Subject: Wheel hoe cultivator for our garden range

Hello,

Our mail-order customers grow vegetables in rows and are tired of weeding on their knees. We want a push-along wheel hoe cultivator with five tines, for soil that has already been dug. We expect to sell 10,000 a year. To reach our shelf price it must leave the factory, packed, at no more than €55.

One person walks behind it, pushing steadily with up to 150 N. Nothing may bend permanently at one and a half times that, or when a single tine hits a stone with 200 N. It should cross 30 mm clods without being lifted.

It works 30 to 60 mm deep, and the depth setting must move by at least 30 mm. The distance between the outermost points must be settable anywhere from 120 to 160 mm. Short and tall people share these tools, so the grips need at least 100 mm of height adjustment. In every setting they should stand 800 to 1,200 mm above hard ground. Many people use it with bare hands on cold mornings.

Ready for use, it may be up to 1,600 mm long and 600 mm wide, to suit garden paths and shed doors, and it may weigh up to 8 kg. It has to stand up by itself on a hard floor.

It travels as one parcel of at most 1,400 x 700 x 200 mm, and the buyer puts it together with ordinary hand tools. We may add a plough blade later, so the tine head should come off with one spanner and leave the frame standing.

It will live outdoors or in a damp shed, in wet soil. An occasional drop of oil is acceptable; regular servicing isn't.

Please send us a proposal.

Regards,
Garden tools buying

**Design reasoning**

**What the push and the stone do**

The handles slope at about 38°, so a 150 N forward push is 150 / cos 37.7° = 190 N along them. At the steepest setting (about 40°) it also presses down with 126 N. With the tool's 69 N, the wheel carries at most about 200 N.

The stone is the harder case for the frame. With the head at its lowest, a tine point is up to 253 mm below the bolt on which the tool supports pivot: 200 N x 0.253 m = 51 N m.

**Design decisions**

1. **One 610 mm wheel in front.** Climbing a 30 mm clod takes 0.48 of the wheel load, or 96 N. A 300 mm wheel needs 0.75, or 150 N, which is the whole push. The 700 mm parcel limits the wheel from above. The rim is 25 x 3 mm strip. Eight 6 mm spokes run alternately to two flanges, so they brace the rim sideways.

2. **An oiled plain bearing.** At 1 m/s the wheel turns at about 31 rpm, and the pressure is 200 N / (12.7 x 85 mm) = 0.19 MPa. Ball bearings would add seats and seals for a duty that doesn't need them, and the €55 aim speaks against them. The hub, bored to 13 mm, runs on a fixed 12.7 mm sleeve. The sleeve is 86 mm long and the hub 85 mm, so the axle nut can be fully tight and the wheel still has 1 mm of end play. A 3 mm hole takes the oil.

3. **A bolted triangle on each side.** Handle, rail and tool support meet at three bolts. A welded frame with its handles on would be far thicker than the 200 mm parcel.

4. **18 x 1.5 mm tube with its ends pressed flat.** Its section modulus is 296 mm³. If one support takes the whole stone load, the stress is 51,000 / 296 = 172 MPa, against 355 MPa yield for S355. Solid bar of equal strength is 14.5 mm thick and adds about 1.7 kg over 2.5 m, which breaks the 8 kg limit. Pressed ends need no welded lugs.

5. **Oak handles, splayed by 8.6°.** Oak is warm to bare hands, and each 44 x 20 mm handle weighs about 0.75 kg. A 25 x 1.5 mm steel tube of that length weighs about 1.1 kg and needs a separate grip. The splay puts the hands about 470 mm apart. A cross brace holds that spread.

6. **Height by holes.** Each support has four holes 18 mm apart. The handle swings about the axle bolt and is bolted to another hole, which moves the grips from 915 to 1,035 mm. A slot would hold the height by friction alone; here the bolt's shank holds it.

7. **Depth by a slot.** The flat feet of the two supports stand 15 mm apart. One M10 carriage bolt clamps the head anywhere along 41 mm of that slot. A row of holes would give only steps. The bolt's square neck sits in the head's leg, so one spanner is enough. Four pegs on the leg run in the slot and keep the head square.

8. **Five staggered tines under a pressed plate.** One leads, two stand at the sides and two behind. The side tines slide in cross slots, which sets the points 108 to 188 mm apart. A tongue on each tine keeps it facing forward. Its T-slot holds the bolt head, so the nut on top needs one spanner. The plate is tilted 2° nose up, which levels the points at mid depth for standing.

9. **Common pieces.** The rails, handles and brackets each serve both sides, which saves tooling and serves the cost aim. Only the supports are handed.

**Making 10,000 a year**

- Rim: strip rolled into a hoop and butt welded. The radius is large and the section constant.
- Spokes: S355 wire, cut, headed and cranked on a wire former.
- Hub flanges: 2.5 mm S355, blanked, dished and pierced.
- Hub tube, sleeve, spacer: S235 tube sawn to length. The hub is reamed after welding, because welding distorts the bore.
- Rails, supports, brace: tube, with ends pressed, punched and rounded; powder coated. The rails and supports are bent at 54 mm radius, three diameters; the brace is straight. The brace is S235, the others S355.
- Handles: oak sticks steam bent so that the grain follows the grip, then routed, drilled and sealed.
- Brackets, plate leg, formed washer: progressive dies. The washer is S235, the others S355.
- Tine plate: 4 mm S355, pressed, trimmed and pierced.
- Tines: C45, investment cast with tongue and T-slot in place, hardened, tempered, plated and baked.
- The wheel and the tine plate with its leg are powder coated after welding. Bright steel parts are zinc plated.

**Bought parts**

- M8 hexagon bolts for the axle, handles, spacer and tines; one M6 frame bolt; one M10 carriage bolt.
- Nylon insert nuts, except at the axle, which has a plain nut and a spring washer.
- Flat washers under the five tine nuts.
- Two 6.3 x 32 mm screws for the brace.

The frame bolt is tightened to only 2.5 N m, because it squeezes hollow tubes. That gives at most 2.5 / (0.2 x 0.006) = 2.1 kN.

**From parts to a standing tool**

1. Weld the flanges to the hub tube, then the spokes to rim and flanges in a jig. Ream the hub and coat the wheel.
2. Weld the leg to the tine plate and coat it. Put the carriage bolt through the leg, then fit the tines.
3. Bolt a bracket to each handle.
4. Join the support feet on their spacer.
5. Slide the sleeve into the hub, add rails and handles, and fit the axle bolt, spring washer and nut.
6. Fit the supports with the frame bolt, then the height bolts and the brace.
7. Offer up the head from behind; fit the formed washer and the clamp nut.

**Check against the request**

- €55 packed: not costed. Pieces, labour and carton have to be priced before release, with the missing stand. The plain bearing, common pieces, pressed tube ends and ready-cast tines help to keep the cost down.
- 8 kg: met as drawn, 7.05 kg. That leaves 0.95 kg for the stand and the stiffer rail ends and brackets.
- 1,600 x 600 mm: met, about 1,450 mm long at the lowest grips and 510 mm wide.
- Parcel: the longest piece is 1,243 mm and the wheel 610 mm; packing within 200 mm is to be tested.
- Hand tools: two 10 mm and two 13 mm spanners, one of 15 mm and a cross-head screwdriver fit everything. But the buyer can't judge the frame bolt's 2.5 N m with a plain spanner, and the nut's nylon insert may take that much by itself. A safe way to tighten it, or inserts that keep the tubes from being crushed, must be worked out.
- Grips: met, 120 mm of adjustment, and about 905 to 1,105 mm high over all height and depth settings.
- Width 120 to 160 mm: met, 108 to 188 mm.
- Depth setting: met, 41 mm along the slot is 38 mm vertically. At 60 mm deep, with the head at its lowest, the support feet clear the soil by about 35 mm. Holding 30 to 60 mm in soil is to be tested.
- 1.5 times the push: 225 N x 0.253 m, shared by two supports, gives 96 MPa. The whole tool is to be tested.
- Stone, 200 N: the supports hold by calculation. The tine plate is the weakest piece, estimated to yield at about 310 N on a side tine set widest; to be tested.
- 30 mm clods: 96 N of the 150 N is needed to climb. The tines' drag comes on top, so this is to be tested.
- Standing: to be tested. Set narrowest and deepest it is estimated to lean 3° and to fall at 6°.
- Head off with one spanner: met. The lead tine stands close behind the carriage bolt's head, so the bolt leaves with the head and a plough blade needs its own.
- Frame left standing without the head: missed. It then rests on the wheel and two support feet that are only 21 mm wide together, so it must be leant on something. Before release the frame needs a stand that holds it upright and folds up at work, clear of the head and of 30 mm clods. The model doesn't have this stand yet.
- Cold hands: met by the oak grips.
- Damp: the steel parts are coated or plated outside. The insides of the frame tubes are bare, and so is the hub's bore, which is unsealed and depends on its oil. Life in wet soil is to be tested. That an occasional drop of oil will do, without regular servicing, isn't shown yet: the test must give the oiling interval, and the tubes need protection inside.

**Known weak spot:** the flat rail ends and brackets are thin sideways. With the wheel held fast, a side load of about 60 N on one grip is estimated to bend them at the axle. On the ground the tool usually tips or pivots first, but not if the wheel is caught. This stays open: the rail ends and brackets must be made stiffer sideways, and I have to ask the buyer what side load a grip should bear.

design.py (build123d, millimetres) builds the pieces and their assembly, and ends with product, the parts list, where each made piece names the folder of its shop programs. Its other words: bodies: what moves as one, the first standing still; joins: how the copies of a body hold; joints: a tree, each at 0 in the pose drawn; holds_by: the pair that keeps a setting, or hand, or load; stops: copies that meet at the end of a range; rolls: how it runs on the floor; order: each copy with the way it comes from, and how far; show: about six seconds of the product at work; along: threaded on before the wire is fixed; digs: goes into the ground; carries: the load of its use; yearly: how many are made in a year; spec: the ratings, loads, sizes and flows of such a product; tolerances: datums, sizes and fits that matter, by piece.

FILE: design.py
"""High wheel garden cultivator: steel wheel, tube frame, oak handles, five-tine head."""

from math import cos, pi, radians, sin, tan

from build123d import *


# Wheel
WHEEL_D, RIM_W, RIM_T, SEAM_ANGLE = 610, 25, 3, 9
SPOKES, SPOKE_D, SPOKE_ANGLE = 8, 6, 31.5
SPOKE_START, SPOKE_FOOT, SPOKE_LEG, SPOKE_BEND = 22, 22, 16, 12  # the foot's lap on the flange takes up errors of length
SPOKE_HEAD_D, SPOKE_HEAD_H = 9, 2.5  # upset end, welded to the rim
FLANGE_D, FLANGE_Y, FLANGE_DISH = 76, 20, 4
FLANGE_FLOOR, FLANGE_RING = 18, 25  # radii at the foot and the top of the dish
HUB_D, HUB_WALL, HUB_BORE, HUB_L = 18, 3, 13, 85  # drawn tube, reamed after welding; it runs oiled on the sleeve
OIL_D, OIL_AT = 3, 30  # oil hole between a flange and its rail
FLANGE_HOLE = HUB_D + 0.2
SLEEVE_D, SLEEVE_WALL, SLEEVE_L = 12.7, 2, 86
AXLE = Vector(0, 0, WHEEL_D / 2)

SHEET, FOLD_R = 2.5, 2
M6_HOLE, M8_HOLE, M10_HOLE = 6.6, 8.5, 10.5
PIVOT_HOLE = 6.4

# Frame tube
TUBE_D, TUBE_BEND = 18, 54
TUBE_WALL = 1.5
FLAT_T, FLAT_W = 2 * TUBE_WALL, pi * (TUBE_D - TUBE_WALL) / 2 + TUBE_WALL
FLAT_EDGE, SWELL = 0.15, 1.2 * TUBE_D  # from a flat to the full round
END_R = 22  # the tips of the flats are cropped round

# Rails
RAIL_L, RAIL_SLOPE = 445, 11
RAIL_NOSE, RAIL_TAIL, RAIL_FLATS = 13, 10, (50, 44)
RAIL_KNEES = (73, 140)  # ahead of the frame bolt
RAIL_FRONT_Y, RAIL_REAR_Y = (SLEEVE_L + FLAT_T) / 2, TUBE_D + FLAT_T / 2
RAIL_WAY = Vector(cos(radians(RAIL_SLOPE)), 0, sin(radians(RAIL_SLOPE)))
FRAME_BOLT = AXLE - RAIL_WAY * RAIL_L

# Handles: x along the shaft from the axle, y across its depth
HANDLE_SLOPE, HANDLE_SPLAY = 37.7, 8.6
HANDLE_H, HANDLE_EDGE = 44, 3
HANDLE_T = 20
HANDLE_START, HANDLE_END = 20, 1263
GRIP_EDGE, GRIP_TOP, GRIP_NECK, GRIP_DROP = 8, 20.5, -14.5, -158
GRIP_BACK = (1160, 59.5, 220)  # corner, angle and radius of the upper edge; opened to the steam bend, so that the grain follows it
GRIP_THROAT = (1055, 59.5, 142)  # crown, angle and radius of the lower edge
GRIP_START, GRIP_RUNOUT, HEEL_R = 1000, 16, 18
BRACKET_BOLTS, HEIGHT_BOLT, BRACE_AT = (33, 71), 456, 896
PILOT_D, PILOT_DEPTH = 4.5, 33

# Handle brackets and cross brace
BRACKET_W, BRACKET_T, BRACKET_END, BRACKET_KNEE = 36, 3, 14, 15
BRACKET_CHAMFER, BRACKET_CORNER = (8, 12), 3
BRACE_FLAT, BRACE_END = 25, 10

# Tool supports: lengths from the frame bolt
FOOT_RAKE, FOOT_BOLT, FOOT_END, FOOT_FLAT = 21.5, 163, 11, 85
SUPPORT_KNEE = 44
TOP_ANGLE, TOP_END = 69, 30  # angle to the handle; length beyond its bolt
TOP_FLAT, TOP_KNEE = 97, 102  # the handle lies flat at the lowest hole too
HEIGHT_HOLES, HEIGHT_PITCH = (1, 0, -1, -2), 18  # counted from the hole in use
SPACER_L = TUBE_D - FLAT_T  # the flats lie on the middle of the tubes, so the slot is this wide
DOWN = Vector(sin(radians(FOOT_RAKE)), 0, -cos(radians(FOOT_RAKE)))
AHEAD = Vector(cos(radians(FOOT_RAKE)), 0, sin(radians(FOOT_RAKE)))

# Tool clamp
CLAMP_AT, CHANNEL_W, CHANNEL_CORNER = 115, 30, 2
CHANNEL_H = 8  # the flanges pass the corners of the spacer bolt's head and nut
LEG_ABOVE, LEG_BELOW, LEG_SQUARE, CLIP_L = 28, 17, 11, 32
PEG_D, PEG_H, PEG_ROWS, PEG_PLAY = 5, 1.5, (-21, 12), 0.25  # half-sheared pegs run in the slot and square the head
PEGS = [(x, side * ((SPACER_L - PEG_D) / 2 - PEG_PLAY)) for x in PEG_ROWS for side in (-1, 1)]
CLAMP_FACE = FLAT_W / 2 + SHEET
CARRIAGE_D, CARRIAGE_L, CARRIAGE_THREAD, CARRIAGE_SHANK = 10, 50, 26, 9  # DIN 603 M10
CARRIAGE_HEAD_D, CARRIAGE_HEAD_H, CARRIAGE_NECK = 24, 5, 6

# Tine plate: x from the side tines, z from its top. Its nose is tilted up, so that the points are level at mid depth
PLATE_TILT = 2
PLATE = Pos(-491.5, 0, 129) * Rot(0, -PLATE_TILT, 0)
PLATE_T = 4
PLATE_SKIRT, PLATE_EDGE, PLATE_CORNER = 10, 6.5, 8
PLATE_REAR, PLATE_WAIST, PLATE_LOBE = (-72, 68), (-36, 80), (-15.5, 116)
PLATE_SHOULDER, PLATE_THROAT, PLATE_NOSE = (19, 116), (34, 55), (72, CHANNEL_W / 2 + PLATE_T + 0.4)
NOSE_END, NOSE_LAP, NOSE_SKIRT, NOSE_RAMP = 105, 7.5, 14, (40, 72)  # the skirts deepen and lap the leg for the weld
WINDOW_REAR, WINDOW_SIDE, WINDOW_FRONT = -47, (-1, 30), 31
WINDOW_CORNER, WINDOW_LIP = 10, 7  # wide corners and a shallow lip, so that the turned edge doesn't split
TINE_PITCH, REAR_TINE_Y, SIDE_TINE_Y, SIDE_TINE_RANGE = 55.5, 37.5, 82, (54, 94)
SLOT_W, SLOT_L, SLOT_CORNER = 9, 18, 2  # takes a tine's tongue; those of the side tines are longer by their range
RIB_BEHIND, RIB_R, RIB_DEPTH, RIB_ROOT = 15.5, 4, 2, PLATE_T + 0.5
SIDE_RIB_Y, FRONT_RIB_Y = (38, 80), 11

# Tine: x from its bolt, z from its seat
TONGUE_W, TONGUE_L, TONGUE_H = SLOT_W - 0.5, SLOT_L - 0.5, 3  # keeps the point facing forward
LIP_T, POCKET_W, POCKET_H, POCKET_END, POCKET_CORNER = 6, 13.8, 6, 8, 0.5  # T-slot for the head of an ISO 4017 M8 bolt, open to the rear
TINE_HEAD_W, TINE_HEAD_CORNER, TINE_RIDGE = 23, 2, 7  # the faces fall from a ridge at this angle
TINE_HEAD = [(0, -9.5, 12.5, TINE_HEAD_W), (-LIP_T, -9.5, 14, TINE_HEAD_W), (-15, -7, 16.5, TINE_HEAD_W), (-21, -1.5, 16.5, 10), (-30, 2, 14, 4.5)]  # z, heel, toe, width
TINE_ROWS = [  # x, z, lean from plumb, depth, width
    (7.5, -14, 0, 16.4, 8), (7.7, -22, 0, 16.4, 7.2), (8.2, -37, 0, 16, 6.4), (8.8, -55, 2, 14.5, 6),
    (10, -75, 6, 12, 6), (12, -88, 14, 8.5, 7), (16, -99, 25, 6.2, 14), (21.5, -109, 37, 5.8, 22),
    (29, -116.5, 53, 5.4, 21), (36.5, -121, 66, 3.9, 12.5), (43, -123.4, 72, 2.3, 3)]


def outward(side):
    """The face of a rail on which the bracket lies: x up the handle, z outward. Side -1 is the right, 1 the left."""
    up = Vector(-cos(radians(HANDLE_SLOPE)), 0, sin(radians(HANDLE_SLOPE)))
    return Plane(AXLE + (0, side * (SLEEVE_L / 2 + FLAT_T), 0), x_dir=up, z_dir=(0, side, 0)).location


# From the bracket's axle face to the face that carries the handle
BRACKET_ARM = Pos(BRACKET_KNEE, 0, BRACKET_T) * Rot(0, -HANDLE_SPLAY, 0) * Pos(-BRACKET_KNEE, 0, 0)


def handle_place(side):
    """A handle's middle plane, with y upward on both sides."""
    return outward(side) * BRACKET_ARM * Pos(0, 0, HANDLE_T / 2) * Rot(90 - 90 * side, 0, 0)


def on_handle(side, along, height):
    """A place on a handle's centre line, height from its inner face, z outward."""
    return outward(side) * BRACKET_ARM * Pos(along, 0, height)


def across(point, y, way):
    """A place at y beside a point, with z along +y or -y and flats toward the tool clamp."""
    return Plane(point + (0, y, 0), x_dir=DOWN, z_dir=(0, way, 0)).location


def on_clamp(ahead):
    """A place on the carriage bolt's axis: x down the slot, z forward."""
    return Plane(FRAME_BOLT + DOWN * CLAMP_AT + AHEAD * ahead, x_dir=DOWN, z_dir=AHEAD).location


def plain_tube(d, wall, length):
    with BuildPart() as tube:
        Cylinder(d / 2, length)
        Hole(d / 2 - wall)
    return tube.part


def pressed_end(length):
    """A tube's end pressed flat, along z from its tip and thin along x."""
    with BuildPart() as end:
        for mode, d, at, thick, wide in ((Mode.ADD, TUBE_D, length, FLAT_T, FLAT_W), (Mode.SUBTRACT, TUBE_D - FLAT_T, length + 1.2, 0.5, FLAT_W - FLAT_T - 0.3)):
            with BuildSketch(Plane.XY.offset(at), mode=Mode.PRIVATE) as shut:
                Rectangle(thick, wide)
                chamfer(shut.vertices(), FLAT_EDGE)
            full = Wire([Edge.make_circle(d / 2, Plane.XY.offset(length + SWELL), quarter + start, quarter + stop)
                         for quarter in range(0, 360, 90) for start, stop in ((-3, 3), (3, 87))])  # an arc for each side and each corner
            add(Solid.make_loft([shut.sketch.wire(), full], ruled=True), mode=mode)
        extrude(end.faces().sort_by(Axis.Z)[0], amount=length)
        with BuildSketch(Plane.YZ):
            Rectangle(2 * END_R, END_R)
            with Locations((0, END_R)):
                Circle(END_R, mode=Mode.SUBTRACT)
        extrude(amount=FLAT_T, both=True, mode=Mode.SUBTRACT)
    return end.part


def frame_tube(corners, flats, holes):
    """A tube bent through corners. flats: length and normal at each end; holes: place, direction and diameter."""
    tips = [Plane(tip, x_dir=normal, z_dir=inner - tip) for tip, inner, (_, normal) in zip((corners[0], corners[-1]), (corners[1], corners[-2]), flats)]
    first, last = (tip.offset(length + SWELL) for tip, (length, _) in zip(tips, flats))
    ends = [tip * pressed_end(length) for tip, (length, _) in zip(tips, flats)]
    with BuildPart() as tube:
        with BuildLine():
            if len(corners) > 2:
                FilletPolyline(first.origin, *corners[1:-1], last.origin, radius=TUBE_BEND)
            else:
                Line(first.origin, last.origin)
        with BuildSketch(first):
            Circle(TUBE_D / 2)
            Circle(TUBE_D / 2 - TUBE_WALL, mode=Mode.SUBTRACT)
        sweep()
        add(ends)
        for at, way, d in holes:
            with Locations(Plane(at, z_dir=way)):
                Cylinder(d / 2, 1.5 * TUBE_D, mode=Mode.SUBTRACT)
    return tube.part


def make_rim():
    """The butt weld is dressed flush."""
    return plain_tube(WHEEL_D, RIM_T, RIM_W)


def spoke_corners():
    lift, tip = FLANGE_Y + SPOKE_D / 2, WHEEL_D / 2 - RIM_T - 0.05
    return [Vector(SPOKE_START, 0, lift), Vector(SPOKE_START + SPOKE_FOOT, 0, lift), Vector(tip - SPOKE_LEG, 0, 0), Vector(tip, 0, 0)]


def make_spoke():
    """Cranked twice: its foot lies flat on the flange and its head meets the rim squarely."""
    corners = spoke_corners()
    with BuildPart() as spoke:
        with BuildLine():
            FilletPolyline(*corners, radius=SPOKE_BEND)
        with BuildSketch(Plane(corners[0], z_dir=(1, 0, 0))):
            Circle(SPOKE_D / 2)
        sweep()
        with BuildSketch(Plane(corners[-1], z_dir=(-1, 0, 0))):
            Circle(SPOKE_HEAD_D / 2)
        extrude(amount=SPOKE_HEAD_H)
    return spoke.part


def dish(rim, hole):
    """The hub flange's pressing between two radii; the spokes lie on z = 0."""
    low = -FLANGE_DISH - SHEET / 2
    with BuildPart() as pressing:
        with BuildSketch(Plane.XZ):
            with BuildLine():
                FilletPolyline((hole, low), (FLANGE_FLOOR, low), (FLANGE_RING, -SHEET / 2), (rim, -SHEET / 2), radius=2.5 * SHEET)
            trace(line_width=SHEET)
        revolve(axis=Axis.Z)
    return pressing.part


def make_hub_flange():
    return dish(FLANGE_D / 2, FLANGE_HOLE / 2)


def make_hub_tube():
    with BuildPart() as hub:
        Cylinder(HUB_D / 2, HUB_L)
        Hole(HUB_BORE / 2)
        with Locations(Plane((0, HUB_D / 2, OIL_AT), z_dir=(0, 1, 0))):
            Hole(OIL_D / 2, HUB_D / 2)
    return hub.part


def make_axle_sleeve():
    return plain_tube(SLEEVE_D, SLEEVE_WALL, SLEEVE_L)


def make_spacer():
    """Keeps the slot open between the support feet."""
    return plain_tube(SLEEVE_D, SLEEVE_WALL, SPACER_L)


def rail_layout():
    """Along x from the frame bolt, z outward from the frame's middle."""
    normal = Vector(0, 0, 1)
    corners = [Vector(-RAIL_TAIL, 0, RAIL_REAR_Y), Vector(RAIL_KNEES[0], 0, RAIL_REAR_Y),
               Vector(RAIL_KNEES[1], 0, RAIL_FRONT_Y), Vector(RAIL_L + RAIL_NOSE, 0, RAIL_FRONT_Y)]
    holes = [(Vector(0, 0, RAIL_REAR_Y), normal, PIVOT_HOLE), (Vector(RAIL_L, 0, RAIL_FRONT_Y), normal, M8_HOLE)]
    return corners, [(flat, normal) for flat in RAIL_FLATS], holes


def make_frame_rail():
    return frame_tube(*rail_layout())


def support_layout(side):
    """About the frame bolt: the foot lies beside its mate, the top on the inner face of its handle."""
    top = Plane(Pos(-FRAME_BOLT) * on_handle(side, HEIGHT_BOLT, -FLAT_T / 2) * Rot(0, 0, side * TOP_ANGLE))
    middle, normal = Vector(0, side * TUBE_D / 2, 0), Vector(0, 1, 0)
    corners = [middle + DOWN * (FOOT_BOLT + FOOT_END), middle - DOWN * SUPPORT_KNEE, top.origin - top.x_dir * TOP_KNEE, top.origin + top.x_dir * TOP_END]
    holes = [(middle + DOWN * FOOT_BOLT, normal, M8_HOLE), (middle, normal, PIVOT_HOLE),
             *((top.origin + top.x_dir * k * HEIGHT_PITCH, top.z_dir, M8_HOLE) for k in HEIGHT_HOLES)]
    return corners, [(FOOT_FLAT, normal), (TOP_FLAT, top.z_dir)], holes


def make_right_support():
    return frame_tube(*support_layout(-1))


def make_left_support():
    return frame_tube(*support_layout(1))


BRACE = Plane(handle_place(1) * Pos(BRACE_AT, HANDLE_H / 2, 0) * Rot(-90, 0, 0))  # the left screw's seat on the wood


def brace_layout():
    normal, half = Vector(0, 0, 1), Vector(BRACE.origin.Y, 0, 0)
    tip = half + (BRACE_END, 0, 0)
    return [-tip, tip], [(BRACE_FLAT, normal)] * 2, [(-half, normal, M6_HOLE), (half, normal, M6_HOLE)]


def make_cross_brace():
    return frame_tube(*brace_layout())


def shaft_outline():
    """The straight shaft, and a field round the grip that blunts its tip."""
    half, crown, low = HANDLE_H / 2, GRIP_THROAT[0], GRIP_DROP - HANDLE_T
    with BuildSketch() as outline:
        Polygon((HANDLE_START, -half), (crown, -half), (crown, low), (HANDLE_END, low), (HANDLE_END, half), (HANDLE_START, half), align=None)
    return outline.sketch


def grip_outline():
    """The curved grip; its edges run out past those of the shaft."""
    (corner, back_angle, back_r), (crown, throat_angle, throat_r) = GRIP_BACK, GRIP_THROAT
    wide, runout = HANDLE_H / 2 + 2 * GRIP_EDGE, tan(radians(GRIP_RUNOUT))
    ahead, behind = (throat_r * tan(radians(angle / 2)) for angle in (GRIP_RUNOUT, throat_angle))
    with BuildSketch() as outline:
        with BuildLine():
            neck = Polyline((GRIP_START - (wide - GRIP_TOP) / runout, wide), (0, wide), (0, -wide), (crown - ahead - (wide + GRIP_NECK) / runout, -wide))
            way = Vector(1, 0).rotate(Axis.Z, GRIP_RUNOUT)
            rise = Line(neck @ 1, Vector(crown - ahead, GRIP_NECK) - way * ahead)
            throat = JernArc(rise @ 1, way, throat_r, -GRIP_RUNOUT - throat_angle)
            heel = (crown + behind + (GRIP_NECK - GRIP_DROP) / tan(radians(throat_angle)), GRIP_DROP)
            tip = (corner + (GRIP_TOP - GRIP_DROP) / tan(radians(back_angle)), GRIP_DROP)
            FilletPolyline(throat @ 1, heel, tip, radius=HEEL_R)
            FilletPolyline(tip, (corner, GRIP_TOP), (GRIP_START, GRIP_TOP), neck @ 0, radius=back_r)
        make_face()
    return outline.sketch


def make_handle():
    with BuildPart() as handle:
        for outline, edge, mode in ((shaft_outline(), HANDLE_EDGE, Mode.ADD), (grip_outline(), GRIP_EDGE, Mode.INTERSECT)):
            with BuildPart(mode=mode) as board:
                extrude(outline, HANDLE_T / 2, both=True)
                fillet(board.edges().filter_by(Plane.XY), edge)
        with Locations(*[(x, 0) for x in (*BRACKET_BOLTS, HEIGHT_BOLT)]):
            Hole(M8_HOLE / 2)
        with Locations(Plane((BRACE_AT, HANDLE_H / 2, 0), z_dir=(0, 1, 0))):
            Hole(PILOT_D / 2, PILOT_DEPTH)
    return handle.part


def bracket_corners(tail):
    """The bracket's outline in the flat, from its axle end to x = tail."""
    (run, rise), half = BRACKET_CHAMFER, BRACKET_W / 2
    side = [(-BRACKET_END, half - rise), (run - BRACKET_END, half), (tail - run, half), (tail, half - rise)]
    return [(x, -y) for x, y in side] + side[::-1]


def make_handle_bracket():
    tail = BRACKET_BOLTS[1] + BRACKET_END
    with BuildPart() as bracket:
        with BuildSketch(Plane.XZ):
            with BuildLine():
                knee = BRACKET_KNEE + BRACKET_T / 2 * tan(radians(HANDLE_SPLAY / 2))
                end = (BRACKET_ARM * Pos(tail, 0, -BRACKET_T / 2)).position
                FilletPolyline((-BRACKET_END, BRACKET_T / 2), (knee, BRACKET_T / 2), (end.X, end.Z), radius=1.5 * BRACKET_T)
            trace(line_width=BRACKET_T)
        extrude(amount=BRACKET_W / 2, both=True)
        for face, keep in ((Location(), -1), (BRACKET_ARM, 1)):  # cropped corners, square to each arm
            with BuildSketch(Plane(face)) as corners:
                with Locations((BRACKET_KNEE + keep * tail / 2, 0)):
                    Rectangle(tail, 2 * BRACKET_W)
                with BuildSketch(mode=Mode.SUBTRACT) as outline:
                    Polygon(*bracket_corners(tail), align=None)
                    fillet(outline.vertices(), BRACKET_CORNER)
            extrude(amount=2 * BRACKET_T, both=True, mode=Mode.SUBTRACT)
        with Locations(Location(), *[BRACKET_ARM * Pos(x, 0) for x in BRACKET_BOLTS]):
            Hole(M8_HOLE / 2)
    return bracket.part


def channel(above, below):
    """A U along x, its back on z = 0, with rounded corners on its flanges."""
    half = (CHANNEL_W - SHEET) / 2
    with BuildPart() as u:
        with BuildSketch(Plane.YZ.offset(-above)):
            with BuildLine():
                FilletPolyline((-half, CHANNEL_H), (-half, SHEET / 2), (half, SHEET / 2), (half, CHANNEL_H), radius=FOLD_R + SHEET / 2)
            trace(line_width=SHEET)
        extrude(amount=above + below, dir=(1, 0, 0))
        fillet(u.edges().filter_by(Axis.Y).group_by(Axis.Z)[-1], CHANNEL_CORNER)
    return u.part


def make_plate_leg():
    with BuildPart() as leg:
        add(channel(LEG_ABOVE, LEG_BELOW))
        Box(LEG_SQUARE, LEG_SQUARE, 4 * SHEET, mode=Mode.SUBTRACT)  # takes the square neck of a DIN 603 M10 bolt
        for face, mode in ((SHEET, Mode.ADD), (0, Mode.SUBTRACT)):
            with BuildSketch(Plane.XY.offset(face)):
                with Locations(*PEGS):
                    Circle(PEG_D / 2)
            extrude(amount=PEG_H, mode=mode)
    return leg.part


def make_formed_washer():
    with BuildPart() as washer:
        add(channel(CLIP_L / 2, CLIP_L / 2))
        Hole(M10_HOLE / 2)
    return washer.part


RIBS = [((TINE_PITCH - RIB_BEHIND, 0), 2 * FRONT_RIB_Y), *(((-RIB_BEHIND, side * sum(SIDE_RIB_Y) / 2), SIDE_RIB_Y[1] - SIDE_RIB_Y[0]) for side in (-1, 1))]
SLOTS = [((TINE_PITCH, 0), SLOT_L), *(((-TINE_PITCH, side * REAR_TINE_Y), SLOT_L) for side in (-1, 1)),
         *(((0, side * sum(SIDE_TINE_RANGE) / 2), SLOT_L + SIDE_TINE_RANGE[1] - SIDE_TINE_RANGE[0]) for side in (-1, 1))]
WINDOW = [(WINDOW_REAR, 0), (WINDOW_SIDE[0], -WINDOW_SIDE[1]), (WINDOW_FRONT, 0), WINDOW_SIDE]


def plate_outline():
    with BuildSketch() as outline:
        with BuildLine():
            Line((PLATE_REAR[0], 0), PLATE_REAR)
            ThreePointArc(PLATE_REAR, PLATE_WAIST, PLATE_LOBE)
            Line(PLATE_LOBE, PLATE_SHOULDER)
            ThreePointArc(PLATE_SHOULDER, PLATE_THROAT, PLATE_NOSE)
            Polyline(PLATE_NOSE, (NOSE_END, PLATE_NOSE[1]), (NOSE_END, 0))
            mirror(about=Plane.XZ)
        make_face()
        fillet([v for v in outline.vertices() if abs(v.Y) > 1], PLATE_CORNER)
    return outline.sketch


def window_outline():
    with BuildSketch() as window:
        Polygon(*WINDOW, align=None)
        fillet(window.vertices(), WINDOW_CORNER)
    return window.sketch


def plate_form(inset, depth):
    """All that lies under the plate's top skin (inset 0) or its lower skin (inset PLATE_T), down to depth."""
    with BuildPart() as form:
        with BuildSketch(Plane.XY.offset(-depth)):
            add(plate_outline())
            add(window_outline(), mode=Mode.SUBTRACT)
            offset(amount=-inset)
        extrude(amount=depth - inset, dir=(0, 0, 1))
        fillet(form.edges().group_by(Axis.Z)[-1], PLATE_EDGE - inset)
        for (x, y), length in RIBS:  # they stiffen the plate behind the lead tine and the side slots
            with BuildPart(mode=Mode.SUBTRACT):
                with BuildSketch(Plane.XY.offset(RIB_R - RIB_DEPTH)):
                    with Locations((x, y)):
                        SlotCenterToCenter(length, 2 * (RIB_R + inset), rotation=90)
                    split(bisect_by=Plane.YZ.offset(x))
                revolve(axis=Axis((x, y, RIB_R - RIB_DEPTH), (0, 1, 0)), revolution_arc=180)
            fillet(form.edges(Select.NEW), RIB_ROOT - inset)
    return form.part


def under_lip(depth):
    """The room below the edge of the window's lip."""
    with BuildPart() as room:
        with BuildSketch(Plane.XY.offset(-depth)):
            add(window_outline())
            offset(amount=PLATE_T + 1)
        extrude(amount=depth - WINDOW_LIP, dir=(0, 0, 1))
    return room.part

def make_tine_plate():
    leg = Plane(PLATE.inverse() * on_clamp(-CLAMP_FACE))
    with BuildPart() as plate:
        add(plate_form(0, NOSE_SKIRT))
        add([plate_form(PLATE_T, NOSE_SKIRT), under_lip(NOSE_SKIRT)], mode=Mode.SUBTRACT)
        with BuildSketch(Plane.XZ):  # the trimmed edge of the skirts
            Polygon((-NOSE_END, -PLATE_SKIRT), (-NOSE_END, -NOSE_SKIRT), (NOSE_RAMP[1], -NOSE_SKIRT), (NOSE_RAMP[0], -PLATE_SKIRT), align=None)
        extrude(amount=2 * PLATE_LOBE[1], both=True, mode=Mode.SUBTRACT)
        split(bisect_by=leg.offset(NOSE_LAP), keep=Keep.BOTTOM)
        with Locations((leg.origin.X + leg.origin.Z * tan(radians(FOOT_RAKE - PLATE_TILT)), 0)):  # notch for the leg
            Box(NOSE_END, 2 * (PLATE_NOSE[1] - PLATE_T), 4 * PLATE_SKIRT, align=(Align.MIN, Align.CENTER, Align.CENTER), mode=Mode.SUBTRACT)
        with BuildSketch():
            for at, length in SLOTS:
                with Locations(at):
                    RectangleRounded(SLOT_W, length, SLOT_CORNER)
        extrude(amount=-PLATE_T, mode=Mode.SUBTRACT)
    return plate.part


def tine_body():
    """A head with a tongue, over a flat shank that turns into a ridged spoon point."""
    with BuildPart() as body:
        for x, z, lean, depth, width in TINE_ROWS:
            edge = depth / 2 - width / 2 * tan(radians(TINE_RIDGE))
            with BuildSketch(Plane((x, 0, z)).rotated((0, -lean, 0))) as section:
                Polygon((depth / 2, 0), (edge, width / 2), (-edge, width / 2), (-depth / 2, 0), (-edge, -width / 2), (edge, -width / 2), align=None)
                fillet([v for v in section.vertices() if abs(v.Y) > 0.1], min(0.8 * edge, 0.3 * width))
        loft()
        for z, heel, toe, width in TINE_HEAD:
            with BuildSketch(Plane(((heel + toe) / 2, 0, z))):
                RectangleRounded(toe - heel, width, TINE_HEAD_CORNER)
        loft(ruled=True)
        with BuildSketch():
            RectangleRounded(TONGUE_W, TONGUE_L, SLOT_CORNER)
        extrude(amount=TONGUE_H)
    return body.part


def tine_slot(reach):
    """The T-slot, from reach behind the bolt."""
    behind = (Align.MAX, Align.CENTER, Align.MAX)
    with BuildPart() as slot:
        with Locations((POCKET_END, 0, -LIP_T)):
            Box(reach + POCKET_END, POCKET_W, POCKET_H, align=behind)
        fillet(slot.edges() - slot.edges().group_by(Axis.X)[0], POCKET_CORNER)
        Cylinder(M8_HOLE / 2, LIP_T, align=(Align.CENTER, Align.CENTER, Align.MAX))
        Box(reach, M8_HOLE, LIP_T, align=behind)
        with Locations((TONGUE_W / 2, 0, TONGUE_H)):
            Box(reach + TONGUE_W / 2, M8_HOLE, TONGUE_H, align=behind)
    return slot.part


def make_tine():
    with BuildPart() as tine:
        add(tine_body())
        add(tine_slot(POCKET_W), mode=Mode.SUBTRACT)
    return tine.part


# Bought fasteners; all nuts but the axle's have a nylon insert
WASHER_T, LOCK_WASHER_T, CLAMP_NUT_H = 1.6, 2, 9.6
FRAME_BOLT_L, FRAME_BOLT_THREAD = 55, 18


def hexagon(flats, height):
    with BuildPart() as body:
        with BuildSketch():
            RegularPolygon(flats / 2, 6, major_radius=False)
        extrude(amount=height)
        with BuildPart(mode=Mode.INTERSECT) as crown:
            Cylinder(0.6 * flats, height, align=(Align.CENTER, Align.CENTER, Align.MIN))
            chamfer(crown.edges().group_by(Axis.Z)[-1], 0.11 * flats)
    return body.part


def make_hex_bolt(d, length):
    """ISO 4017 or ISO 4014."""
    flats, height = {6: (10, 4), 8: (13, 5.3)}[d]
    with BuildPart() as bolt:
        add(hexagon(flats, height))
        Cylinder(d / 2, length, align=(Align.CENTER, Align.CENTER, Align.MAX))
        chamfer(bolt.edges().group_by(Axis.Z)[0], 0.6)
    return bolt.part


def make_nut(d, flats, height, collar=0, flange=0):
    """A hexagon nut; collar is the height over a nylon insert, flange the diameter of a flange."""
    with BuildPart() as nut:
        add(hexagon(flats, height))
        if collar:
            Cylinder(0.47 * flats, collar, align=(Align.CENTER, Align.CENTER, Align.MIN))
            chamfer(nut.edges().group_by(Axis.Z)[-1], 0.07 * flats)
        if flange:
            with BuildSketch(Plane.XZ):
                Polygon((0, 0), (flange / 2, 0), (flange / 2, 0.15 * d), (0.45 * flats, 0.3 * d), (0, 0.3 * d), align=None)
            revolve(axis=Axis.Z)
        Hole(d / 2)
    return nut.part


def make_washer(bore, d, thickness):
    with BuildPart() as washer:
        Cylinder(d / 2, thickness, align=(Align.CENTER, Align.CENTER, Align.MIN))
        Hole(bore / 2)
    return washer.part


def make_lock_washer():
    """DIN 127 B M8, pressed flat."""
    with BuildPart() as washer:
        add(make_washer(8.4, 14.8, LOCK_WASHER_T))
        with Locations(Location((6, 0, LOCK_WASHER_T / 2), (30, 0, 0))):
            Box(6, 0.5, 4 * LOCK_WASHER_T, mode=Mode.SUBTRACT)
    return washer.part


def make_carriage_bolt():
    dome = (CARRIAGE_HEAD_D**2 / 4 + CARRIAGE_HEAD_H**2) / (2 * CARRIAGE_HEAD_H)
    under = (Align.CENTER, Align.CENTER, Align.MAX)
    with BuildPart() as bolt:
        with Locations((0, 0, CARRIAGE_HEAD_H - dome)):
            Sphere(dome)
        split(bisect_by=Plane.XY)
        Box(CARRIAGE_D, CARRIAGE_D, CARRIAGE_NECK, align=under)
        Cylinder(CARRIAGE_SHANK / 2, CARRIAGE_L, align=under)
        with Locations((0, 0, CARRIAGE_THREAD - CARRIAGE_L)):
            Cylinder(CARRIAGE_D / 2, CARRIAGE_THREAD, align=under)
        chamfer(bolt.edges().sort_by(Axis.Z)[0], 0.9)
    return bolt.part


def make_brace_screw():
    """Pan head tapping screw 6.3 x 32."""
    with BuildPart() as screw:
        with BuildSketch(Plane.XZ):
            with BuildLine():
                side = Polyline((0, 4.6), (0, -32), (0.65, -32), (3.15, -27), (3.15, 0), (6, 0), (6, 2.4))
                RadiusArc(side @ 1, side @ 0, -9.5)
            make_face()
        revolve(axis=Axis.Z)
        with Locations((0, 0, 4.6)):
            for turn in (0, 90):
                Box(6.5, 1.3, 5, rotation=(0, 0, turn), mode=Mode.SUBTRACT)
    return screw.part


SIDES = (-1, 1)
FLIP = Rot(180, 0, 0)
TINES = [PLATE * Pos(x, y) for x, y in ((TINE_PITCH, 0), (0, -SIDE_TINE_Y), (0, SIDE_TINE_Y), (-TINE_PITCH, -REAR_TINE_Y), (-TINE_PITCH, REAR_TINE_Y))]
SPACER = FRAME_BOLT + DOWN * FOOT_BOLT
AXLE_FACE, FRAME_FACE, FOOT_FACE = SLEEVE_L / 2 + FLAT_T + BRACKET_T, TUBE_D + FLAT_T, SPACER_L / 2 + FLAT_T

if __name__ == "__main__":
    spoke, flange, rail, handle, bracket, tine = make_spoke(), make_hub_flange(), make_frame_rail(), make_handle(), make_handle_bracket(), make_tine()
    bolt, tine_bolt, nut, screw = make_hex_bolt(8, 35), make_hex_bolt(8, 25), make_nut(8, 13, 6.8, collar=9.2), make_brace_screw()
    tine_washer = make_washer(8.7, 17.5, WASHER_T)
    wheel = Plane(AXLE, x_dir=(1, 0, 0), z_dir=(0, -1, 0)).location
    brace = Plane((BRACE.origin.X, 0, BRACE.origin.Z), x_dir=(0, 1, 0), z_dir=BRACE.z_dir).location
    assembly = Compound(children=[
        wheel * make_rim(),  # Rim-1
        *[wheel * Rot(0, 0, SPOKE_ANGLE + k * 360 / SPOKES) * Rot(180 * k, 0, 0) * spoke for k in range(SPOKES)],  # Spoke
        *[across(AXLE, side * FLANGE_Y, side) * flange for side in SIDES],  # Hub flange
        wheel * make_hub_tube(),  # Hub tube-1
        wheel * make_axle_sleeve(),  # Axle sleeve-1
        *[Plane(FRAME_BOLT, x_dir=RAIL_WAY, z_dir=(0, side, 0)) * rail for side in SIDES],  # Frame rail
        Pos(FRAME_BOLT) * make_right_support(),  # Right support-1
        Pos(FRAME_BOLT) * make_left_support(),  # Left support-1
        across(SPACER, 0, 1) * make_spacer(),  # Spacer-1
        *[handle_place(side) * handle for side in SIDES],  # Handle
        *[outward(side) * bracket for side in SIDES],  # Handle bracket
        brace * Pos(0, 0, FLAT_T / 2) * make_cross_brace(),  # Cross brace-1
        PLATE * make_tine_plate(),  # Tine plate-1
        on_clamp(-CLAMP_FACE) * make_plate_leg(),  # Plate leg-1
        on_clamp(CLAMP_FACE) * FLIP * make_formed_washer(),  # Formed washer-1
        *[place * Pos(0, 0, -PLATE_T) * tine for place in TINES],  # Tine
        *[place * Pos(0, 0, -PLATE_T - LIP_T) * FLIP * tine_bolt for place in TINES],  # Tine bolt
        *[place * tine_washer for place in TINES],  # Tine washer
        *[place * Pos(0, 0, WASHER_T) * nut for place in TINES],  # Tine nut
        on_clamp(-CLAMP_FACE) * FLIP * make_carriage_bolt(),  # Carriage bolt-1
        on_clamp(CLAMP_FACE) * make_nut(10, 15, CLAMP_NUT_H, collar=13.5, flange=21.8),  # Clamp nut-1
        across(AXLE, -AXLE_FACE, -1) * make_hex_bolt(8, 110),  # Axle bolt-1
        across(AXLE, AXLE_FACE, 1) * make_lock_washer(),  # Lock washer-1
        across(FRAME_BOLT, -FRAME_FACE, -1) * make_hex_bolt(6, FRAME_BOLT_L),  # Frame bolt-1
        across(FRAME_BOLT, FRAME_FACE, 1) * make_nut(6, 10, 5.2, collar=7),  # Frame nut-1
        *[on_handle(side, x, HANDLE_T) * bolt for side in SIDES for x in BRACKET_BOLTS],  # Bolt
        *[on_handle(side, x, -BRACKET_T) * FLIP * nut for side in SIDES for x in BRACKET_BOLTS],  # Nut
        *[on_handle(side, HEIGHT_BOLT, HANDLE_T) * bolt for side in SIDES],  # Bolt
        *[on_handle(side, HEIGHT_BOLT, -FLAT_T) * FLIP * nut for side in SIDES],  # Nut
        across(SPACER, -FOOT_FACE, -1) * bolt,  # Bolt-7
        across(SPACER, FOOT_FACE, 1) * nut,  # Nut-7
        across(AXLE, AXLE_FACE + LOCK_WASHER_T, 1) * make_nut(8, 13, 6.8),  # Axle nut-1
        *[brace * Pos(side * BRACE.origin.Y, 0, FLAT_T) * screw for side in SIDES],  # Brace screw
    ])


def copies(piece, numbers):
    return [f"{piece}-{n}" for n in numbers]


def made(folder, material, finish):
    return {"folder": folder, "material": material, "finish": finish}


def tine_set(*numbers):
    return [copy for piece in ("Tine", "Tine bolt", "Tine washer", "Tine nut") for copy in copies(piece, numbers)]


def put(names, way=None, travel=0):
    step = {"put": names if isinstance(names, list) else [names]}
    return {**step, "from": list(way), "travel": travel} if way else step


def tine_group(n):
    return {"group": f"tine {n}", "steps": [put(f"Tine-{n}"), put(f"Tine bolt-{n}", -Plane(PLATE).x_dir, 25)]}


def fit_tines():
    up = Plane(PLATE).z_dir
    return [*(put(f"@tine {n}", -up, 40) for n in ALL_TINES), put(copies("Tine washer", ALL_TINES), up, 25), put(copies("Tine nut", ALL_TINES), up, 25)]


def handle_group(n, side):
    out, pair = Plane(on_handle(side, 0, 0)).z_dir, (2 * n - 1, 2 * n)
    return {"group": f"handle {n}", "steps": [put(f"Handle-{n}"), put(f"Handle bracket-{n}", -out, 20),
                                               put(copies("Bolt", pair), out, 40), put(copies("Nut", pair), -out, 20)]}


def height_bolt(n, side):
    out = Plane(on_handle(side, 0, 0)).z_dir
    return [put(f"Bolt-{n}", out, 40), put(f"Nut-{n}", -out, 20)]


PUSH, SHOVE = 150, 200  # newtons: steady in tilled soil, and an arm's shove
STEEL, STRONG = "mild steel S235", "structural steel S355"
BLACK, ZINC = "black paint", "zinc steel"
RIGHT, LEFT = (0, -1, 0), (0, 1, 0)
TINE_POINT = Pos(TINE_ROWS[-3][0], 0, TINE_ROWS[-3][1] - PLATE_T)
ALL_TINES = range(1, len(TINES) + 1)
ALL_SPOKES = copies("Spoke", range(1, SPOKES + 1))
SWELL_REACH = SWELL * (CHANNEL_W - 2 * SHEET - TUBE_D - FLAT_T) / (TUBE_D - FLAT_T)  # up the swell until it fills the leg
DEPTH_RANGE = (FOOT_BOLT + FOOT_END - FOOT_FLAT - SWELL_REACH - CLAMP_AT + LEG_ABOVE, FOOT_BOLT - CLAMP_AT - (SLEEVE_D + CARRIAGE_SHANK) / 2)
WIDTH_RANGE = [y - SIDE_TINE_Y + way * (SLOT_L - TONGUE_L) / 2 for y, way in zip(SIDE_TINE_RANGE, SIDES)]

product = {
    "name": "High wheel garden cultivator",
    "yearly": 10000,
    "pieces": {
        "Rim": made("rim", STRONG, BLACK),
        "Spoke": made("spoke", STRONG, BLACK),
        "Hub flange": made("hub_flange", STRONG, BLACK),
        "Hub tube": made("hub_tube", STEEL, BLACK),
        "Axle sleeve": made("axle_sleeve", STEEL, ZINC),
        "Frame rail": made("frame_rail", STRONG, BLACK),
        "Right support": made("right_support", STRONG, BLACK),
        "Left support": made("left_support", STRONG, BLACK),
        "Spacer": made("spacer", STEEL, ZINC),
        "Handle": made("handle", "oak", "oak"),
        "Handle bracket": made("handle_bracket", STRONG, ZINC),
        "Cross brace": made("cross_brace", STEEL, BLACK),
        "Tine plate": made("tine_plate", STRONG, BLACK),
        "Plate leg": made("plate_leg", STRONG, BLACK),
        "Formed washer": made("formed_washer", STEEL, ZINC),
        "Tine": made("tine", "steel C45", ZINC),
        "Tine bolt": {"bought": "ISO4017 M8x25", "finish": ZINC},
        "Tine washer": {"bought": "flat washer 5/16 SAE, 8.7 x 17.5 x 1.6", "material": ZINC, "finish": ZINC, "grams": 2.3},
        "Tine nut": {"bought": "ISO7040 M8", "finish": ZINC},
        "Carriage bolt": {"bought": "carriage bolt M10 x 50, DIN 603, class 4.6, zinc plated", "material": ZINC, "finish": ZINC, "grams": 36,
                          "threads": [{"male": True, "d": CARRIAGE_D, "pitch": 1.5, "from": [0, 0, -CARRIAGE_L], "to": [0, 0, CARRIAGE_THREAD - CARRIAGE_L]}]},
        "Clamp nut": {"bought": "nylon insert flange nut M10, class 8, zinc plated, DIN 6926", "material": "steel, class 8", "finish": ZINC, "grams": 14,
                      "threads": [{"male": False, "d": CARRIAGE_D, "pitch": 1.5, "from": [0, 0, 0], "to": [0, 0, CLAMP_NUT_H]}]},
        "Axle bolt": {"bought": "ISO4017 M8x110", "finish": ZINC},
        "Lock washer": {"bought": "spring lock washer M8, DIN 127 B, 8.1 x 14.8 x 2", "material": ZINC, "finish": ZINC, "grams": 1.6},
        "Axle nut": {"bought": "ISO4032 M8", "finish": ZINC},
        "Frame bolt": {"bought": "hexagon bolt M6 x 55, ISO 4014, class 8.8, zinc plated", "material": "steel, class 8.8", "finish": ZINC, "grams": 14,
                       "threads": [{"male": True, "d": 6, "pitch": 1, "from": [0, 0, FRAME_BOLT_THREAD - FRAME_BOLT_L], "to": [0, 0, -FRAME_BOLT_L]}]},
        "Frame nut": {"bought": "ISO7040 M6", "finish": ZINC},  # tightened to 2.5 N m: the hollow tubes bear its 2 kN, and friction takes the draught
        "Bolt": {"bought": "ISO4017 M8x35", "finish": ZINC},
        "Nut": {"bought": "ISO7040 M8", "finish": ZINC},
        "Brace screw": {"bought": "TAPPING 6.3x32", "finish": ZINC},
    },
    "bodies": {
        "frame": [],
        "wheel": ["Rim-1", "Hub tube-1", "Hub flange-1", "Hub flange-2", *ALL_SPOKES],
        "head": ["Tine plate-1", "Plate leg-1", "Formed washer-1", "Carriage bolt-1", "Clamp nut-1", *tine_set(1, 4, 5)],
        "right tine": tine_set(2),
        "left tine": tine_set(3),
    },
    "joins": [  # MIG fillets at the hub tube and the leg, resistance welds at the spokes; the rim's own butt weld isn't listed
        ["Hub flange-1", "Hub tube-1", "weld"], ["Hub flange-2", "Hub tube-1", "weld"], ["Tine plate-1", "Plate leg-1", "weld"],
        *[[spoke, f"Hub flange-{k % 2 + 1}", "weld"] for k, spoke in enumerate(ALL_SPOKES)],
        *[[spoke, "Rim-1", "weld"] for spoke in ALL_SPOKES],
    ],
    # The handles also swing on the axle bolt and are bolted to any of the four height holes (grips 915 to 1035 high); here they are part of the frame
    # Friction holds each slide: the clamp nut or the tine's nut is slackened first, and has no joint of its own
    "joints": [
        {"name": "wheel", "type": "hinge", "on": "frame", "moves": "wheel", "at": AXLE, "axis": LEFT},
        {"name": "depth", "type": "slide", "on": "frame", "moves": "head", "at": on_clamp(0).position, "axis": DOWN, "range": DEPTH_RANGE,
         "holds_by": ["Formed washer-1", "Right support-1"]},
        {"name": "right width", "type": "slide", "on": "head", "moves": "right tine", "at": TINES[1].position, "axis": RIGHT, "range": WIDTH_RANGE,
         "holds_by": ["Tine-2", "Tine plate-1"]},
        {"name": "left width", "type": "slide", "on": "head", "moves": "left tine", "at": TINES[2].position, "axis": LEFT, "range": WIDTH_RANGE,
         "holds_by": ["Tine-3", "Tine plate-1"]},
    ],
    "stops": [
        {"joint": "depth", "at": DEPTH_RANGE[0], "between": ["Plate leg-1", "Right support-1"]},
        {"joint": "depth", "at": DEPTH_RANGE[1], "between": ["Carriage bolt-1", "Spacer-1"]},
        *[{"joint": joint, "at": at, "between": [tine, "Tine plate-1"]} for joint, tine in (("right width", "Tine-2"), ("left width", "Tine-3")) for at in WIDTH_RANGE],
    ],
    "rolls": {"along": [1, 0, 0], "wheels": [["wheel", "Rim-1"]]},
    "digs": copies("Tine", ALL_TINES),
    "carries": [{"on": ["Handle-1", "Handle-2"], "newtons": round(PUSH / cos(radians(HANDLE_SLOPE))), "way": -Plane(outward(1)).x_dir}],
    "spec": {"size": [1390, 510, 990], "grams": 7050, "use": "outdoor",
             "loads": [{"on": f"Tine-{n}", "newtons": SHOVE, "way": [-1, 0, 0], "at": (TINES[n - 1] * TINE_POINT).position} for n in (1, 2, 4)]},  # all of it on one tine that meets a stone
    "tolerances": {piece: {"datums": [[d / 2 - 1, 0, -length / 2]], "features": [{"at": [d / 2 - 1, 0, length / 2], "place": 0.2}]}  # they set the wheel's end play
                   for piece, d, length in (("Hub tube", HUB_D, HUB_L), ("Axle sleeve", SLEEVE_D, SLEEVE_L))},
    "order": [
        {"group": "hub", "steps": [put("Hub tube-1"), put("Hub flange-1", RIGHT, 40), put("Hub flange-2", LEFT, 40)]},
        {"group": "wheel", "steps": [  # the jig rounds the rim and centres the hub; each spoke is pushed out to the rim and welded there, and its foot last
            put("Rim-1"), put(ALL_SPOKES[0::2], RIGHT, 50), put("@hub", LEFT, 100), put(ALL_SPOKES[1::2], LEFT, 50)]},
        {"group": "supports", "steps": [
            put("Right support-1"), put("Bolt-7", RIGHT, 40), put("Spacer-1", LEFT, 40), put("Left support-1", LEFT, 40), put("Nut-7", LEFT, 20)]},
        *[tine_group(n) for n in ALL_TINES],
        {"group": "head", "steps": [
            put("Tine plate-1"), put("Plate leg-1", AHEAD, 20), put("Carriage bolt-1", -AHEAD, 55), *fit_tines()]},
        handle_group(1, -1), handle_group(2, 1),
        put("@wheel"), put("Axle sleeve-1", RIGHT, 100), put("Frame rail-1", RIGHT, 40), put("Frame rail-2", LEFT, 40),
        put("@handle 1", RIGHT, 60), put("@handle 2", LEFT, 60), put("Axle bolt-1", RIGHT, 115), put("Lock washer-1", LEFT, 25), put("Axle nut-1", LEFT, 25),
        put("@supports", (-1, 0, 0), 120), put("Frame bolt-1", RIGHT, 60), put("Frame nut-1", LEFT, 20), *height_bolt(5, -1), *height_bolt(6, 1),
        put("Cross brace-1", BRACE.z_dir, 30), put(copies("Brace screw", (1, 2)), BRACE.z_dir, 40),
        put("@head", -AHEAD, 60), put("Formed washer-1", AHEAD, 30), put("Clamp nut-1", AHEAD, 25),
    ],
    "show": [
        {"move": {"right width": -27, "left width": -27}, "seconds": 0.8},
        {"move": {"right width": 0, "left width": 0}, "seconds": 0.8},
        {"move": {"depth": 30}, "seconds": 1},
        {"move": {"roll": 900}, "seconds": 3},
        {"move": {"depth": 0}, "seconds": 0.8},
    ],
}
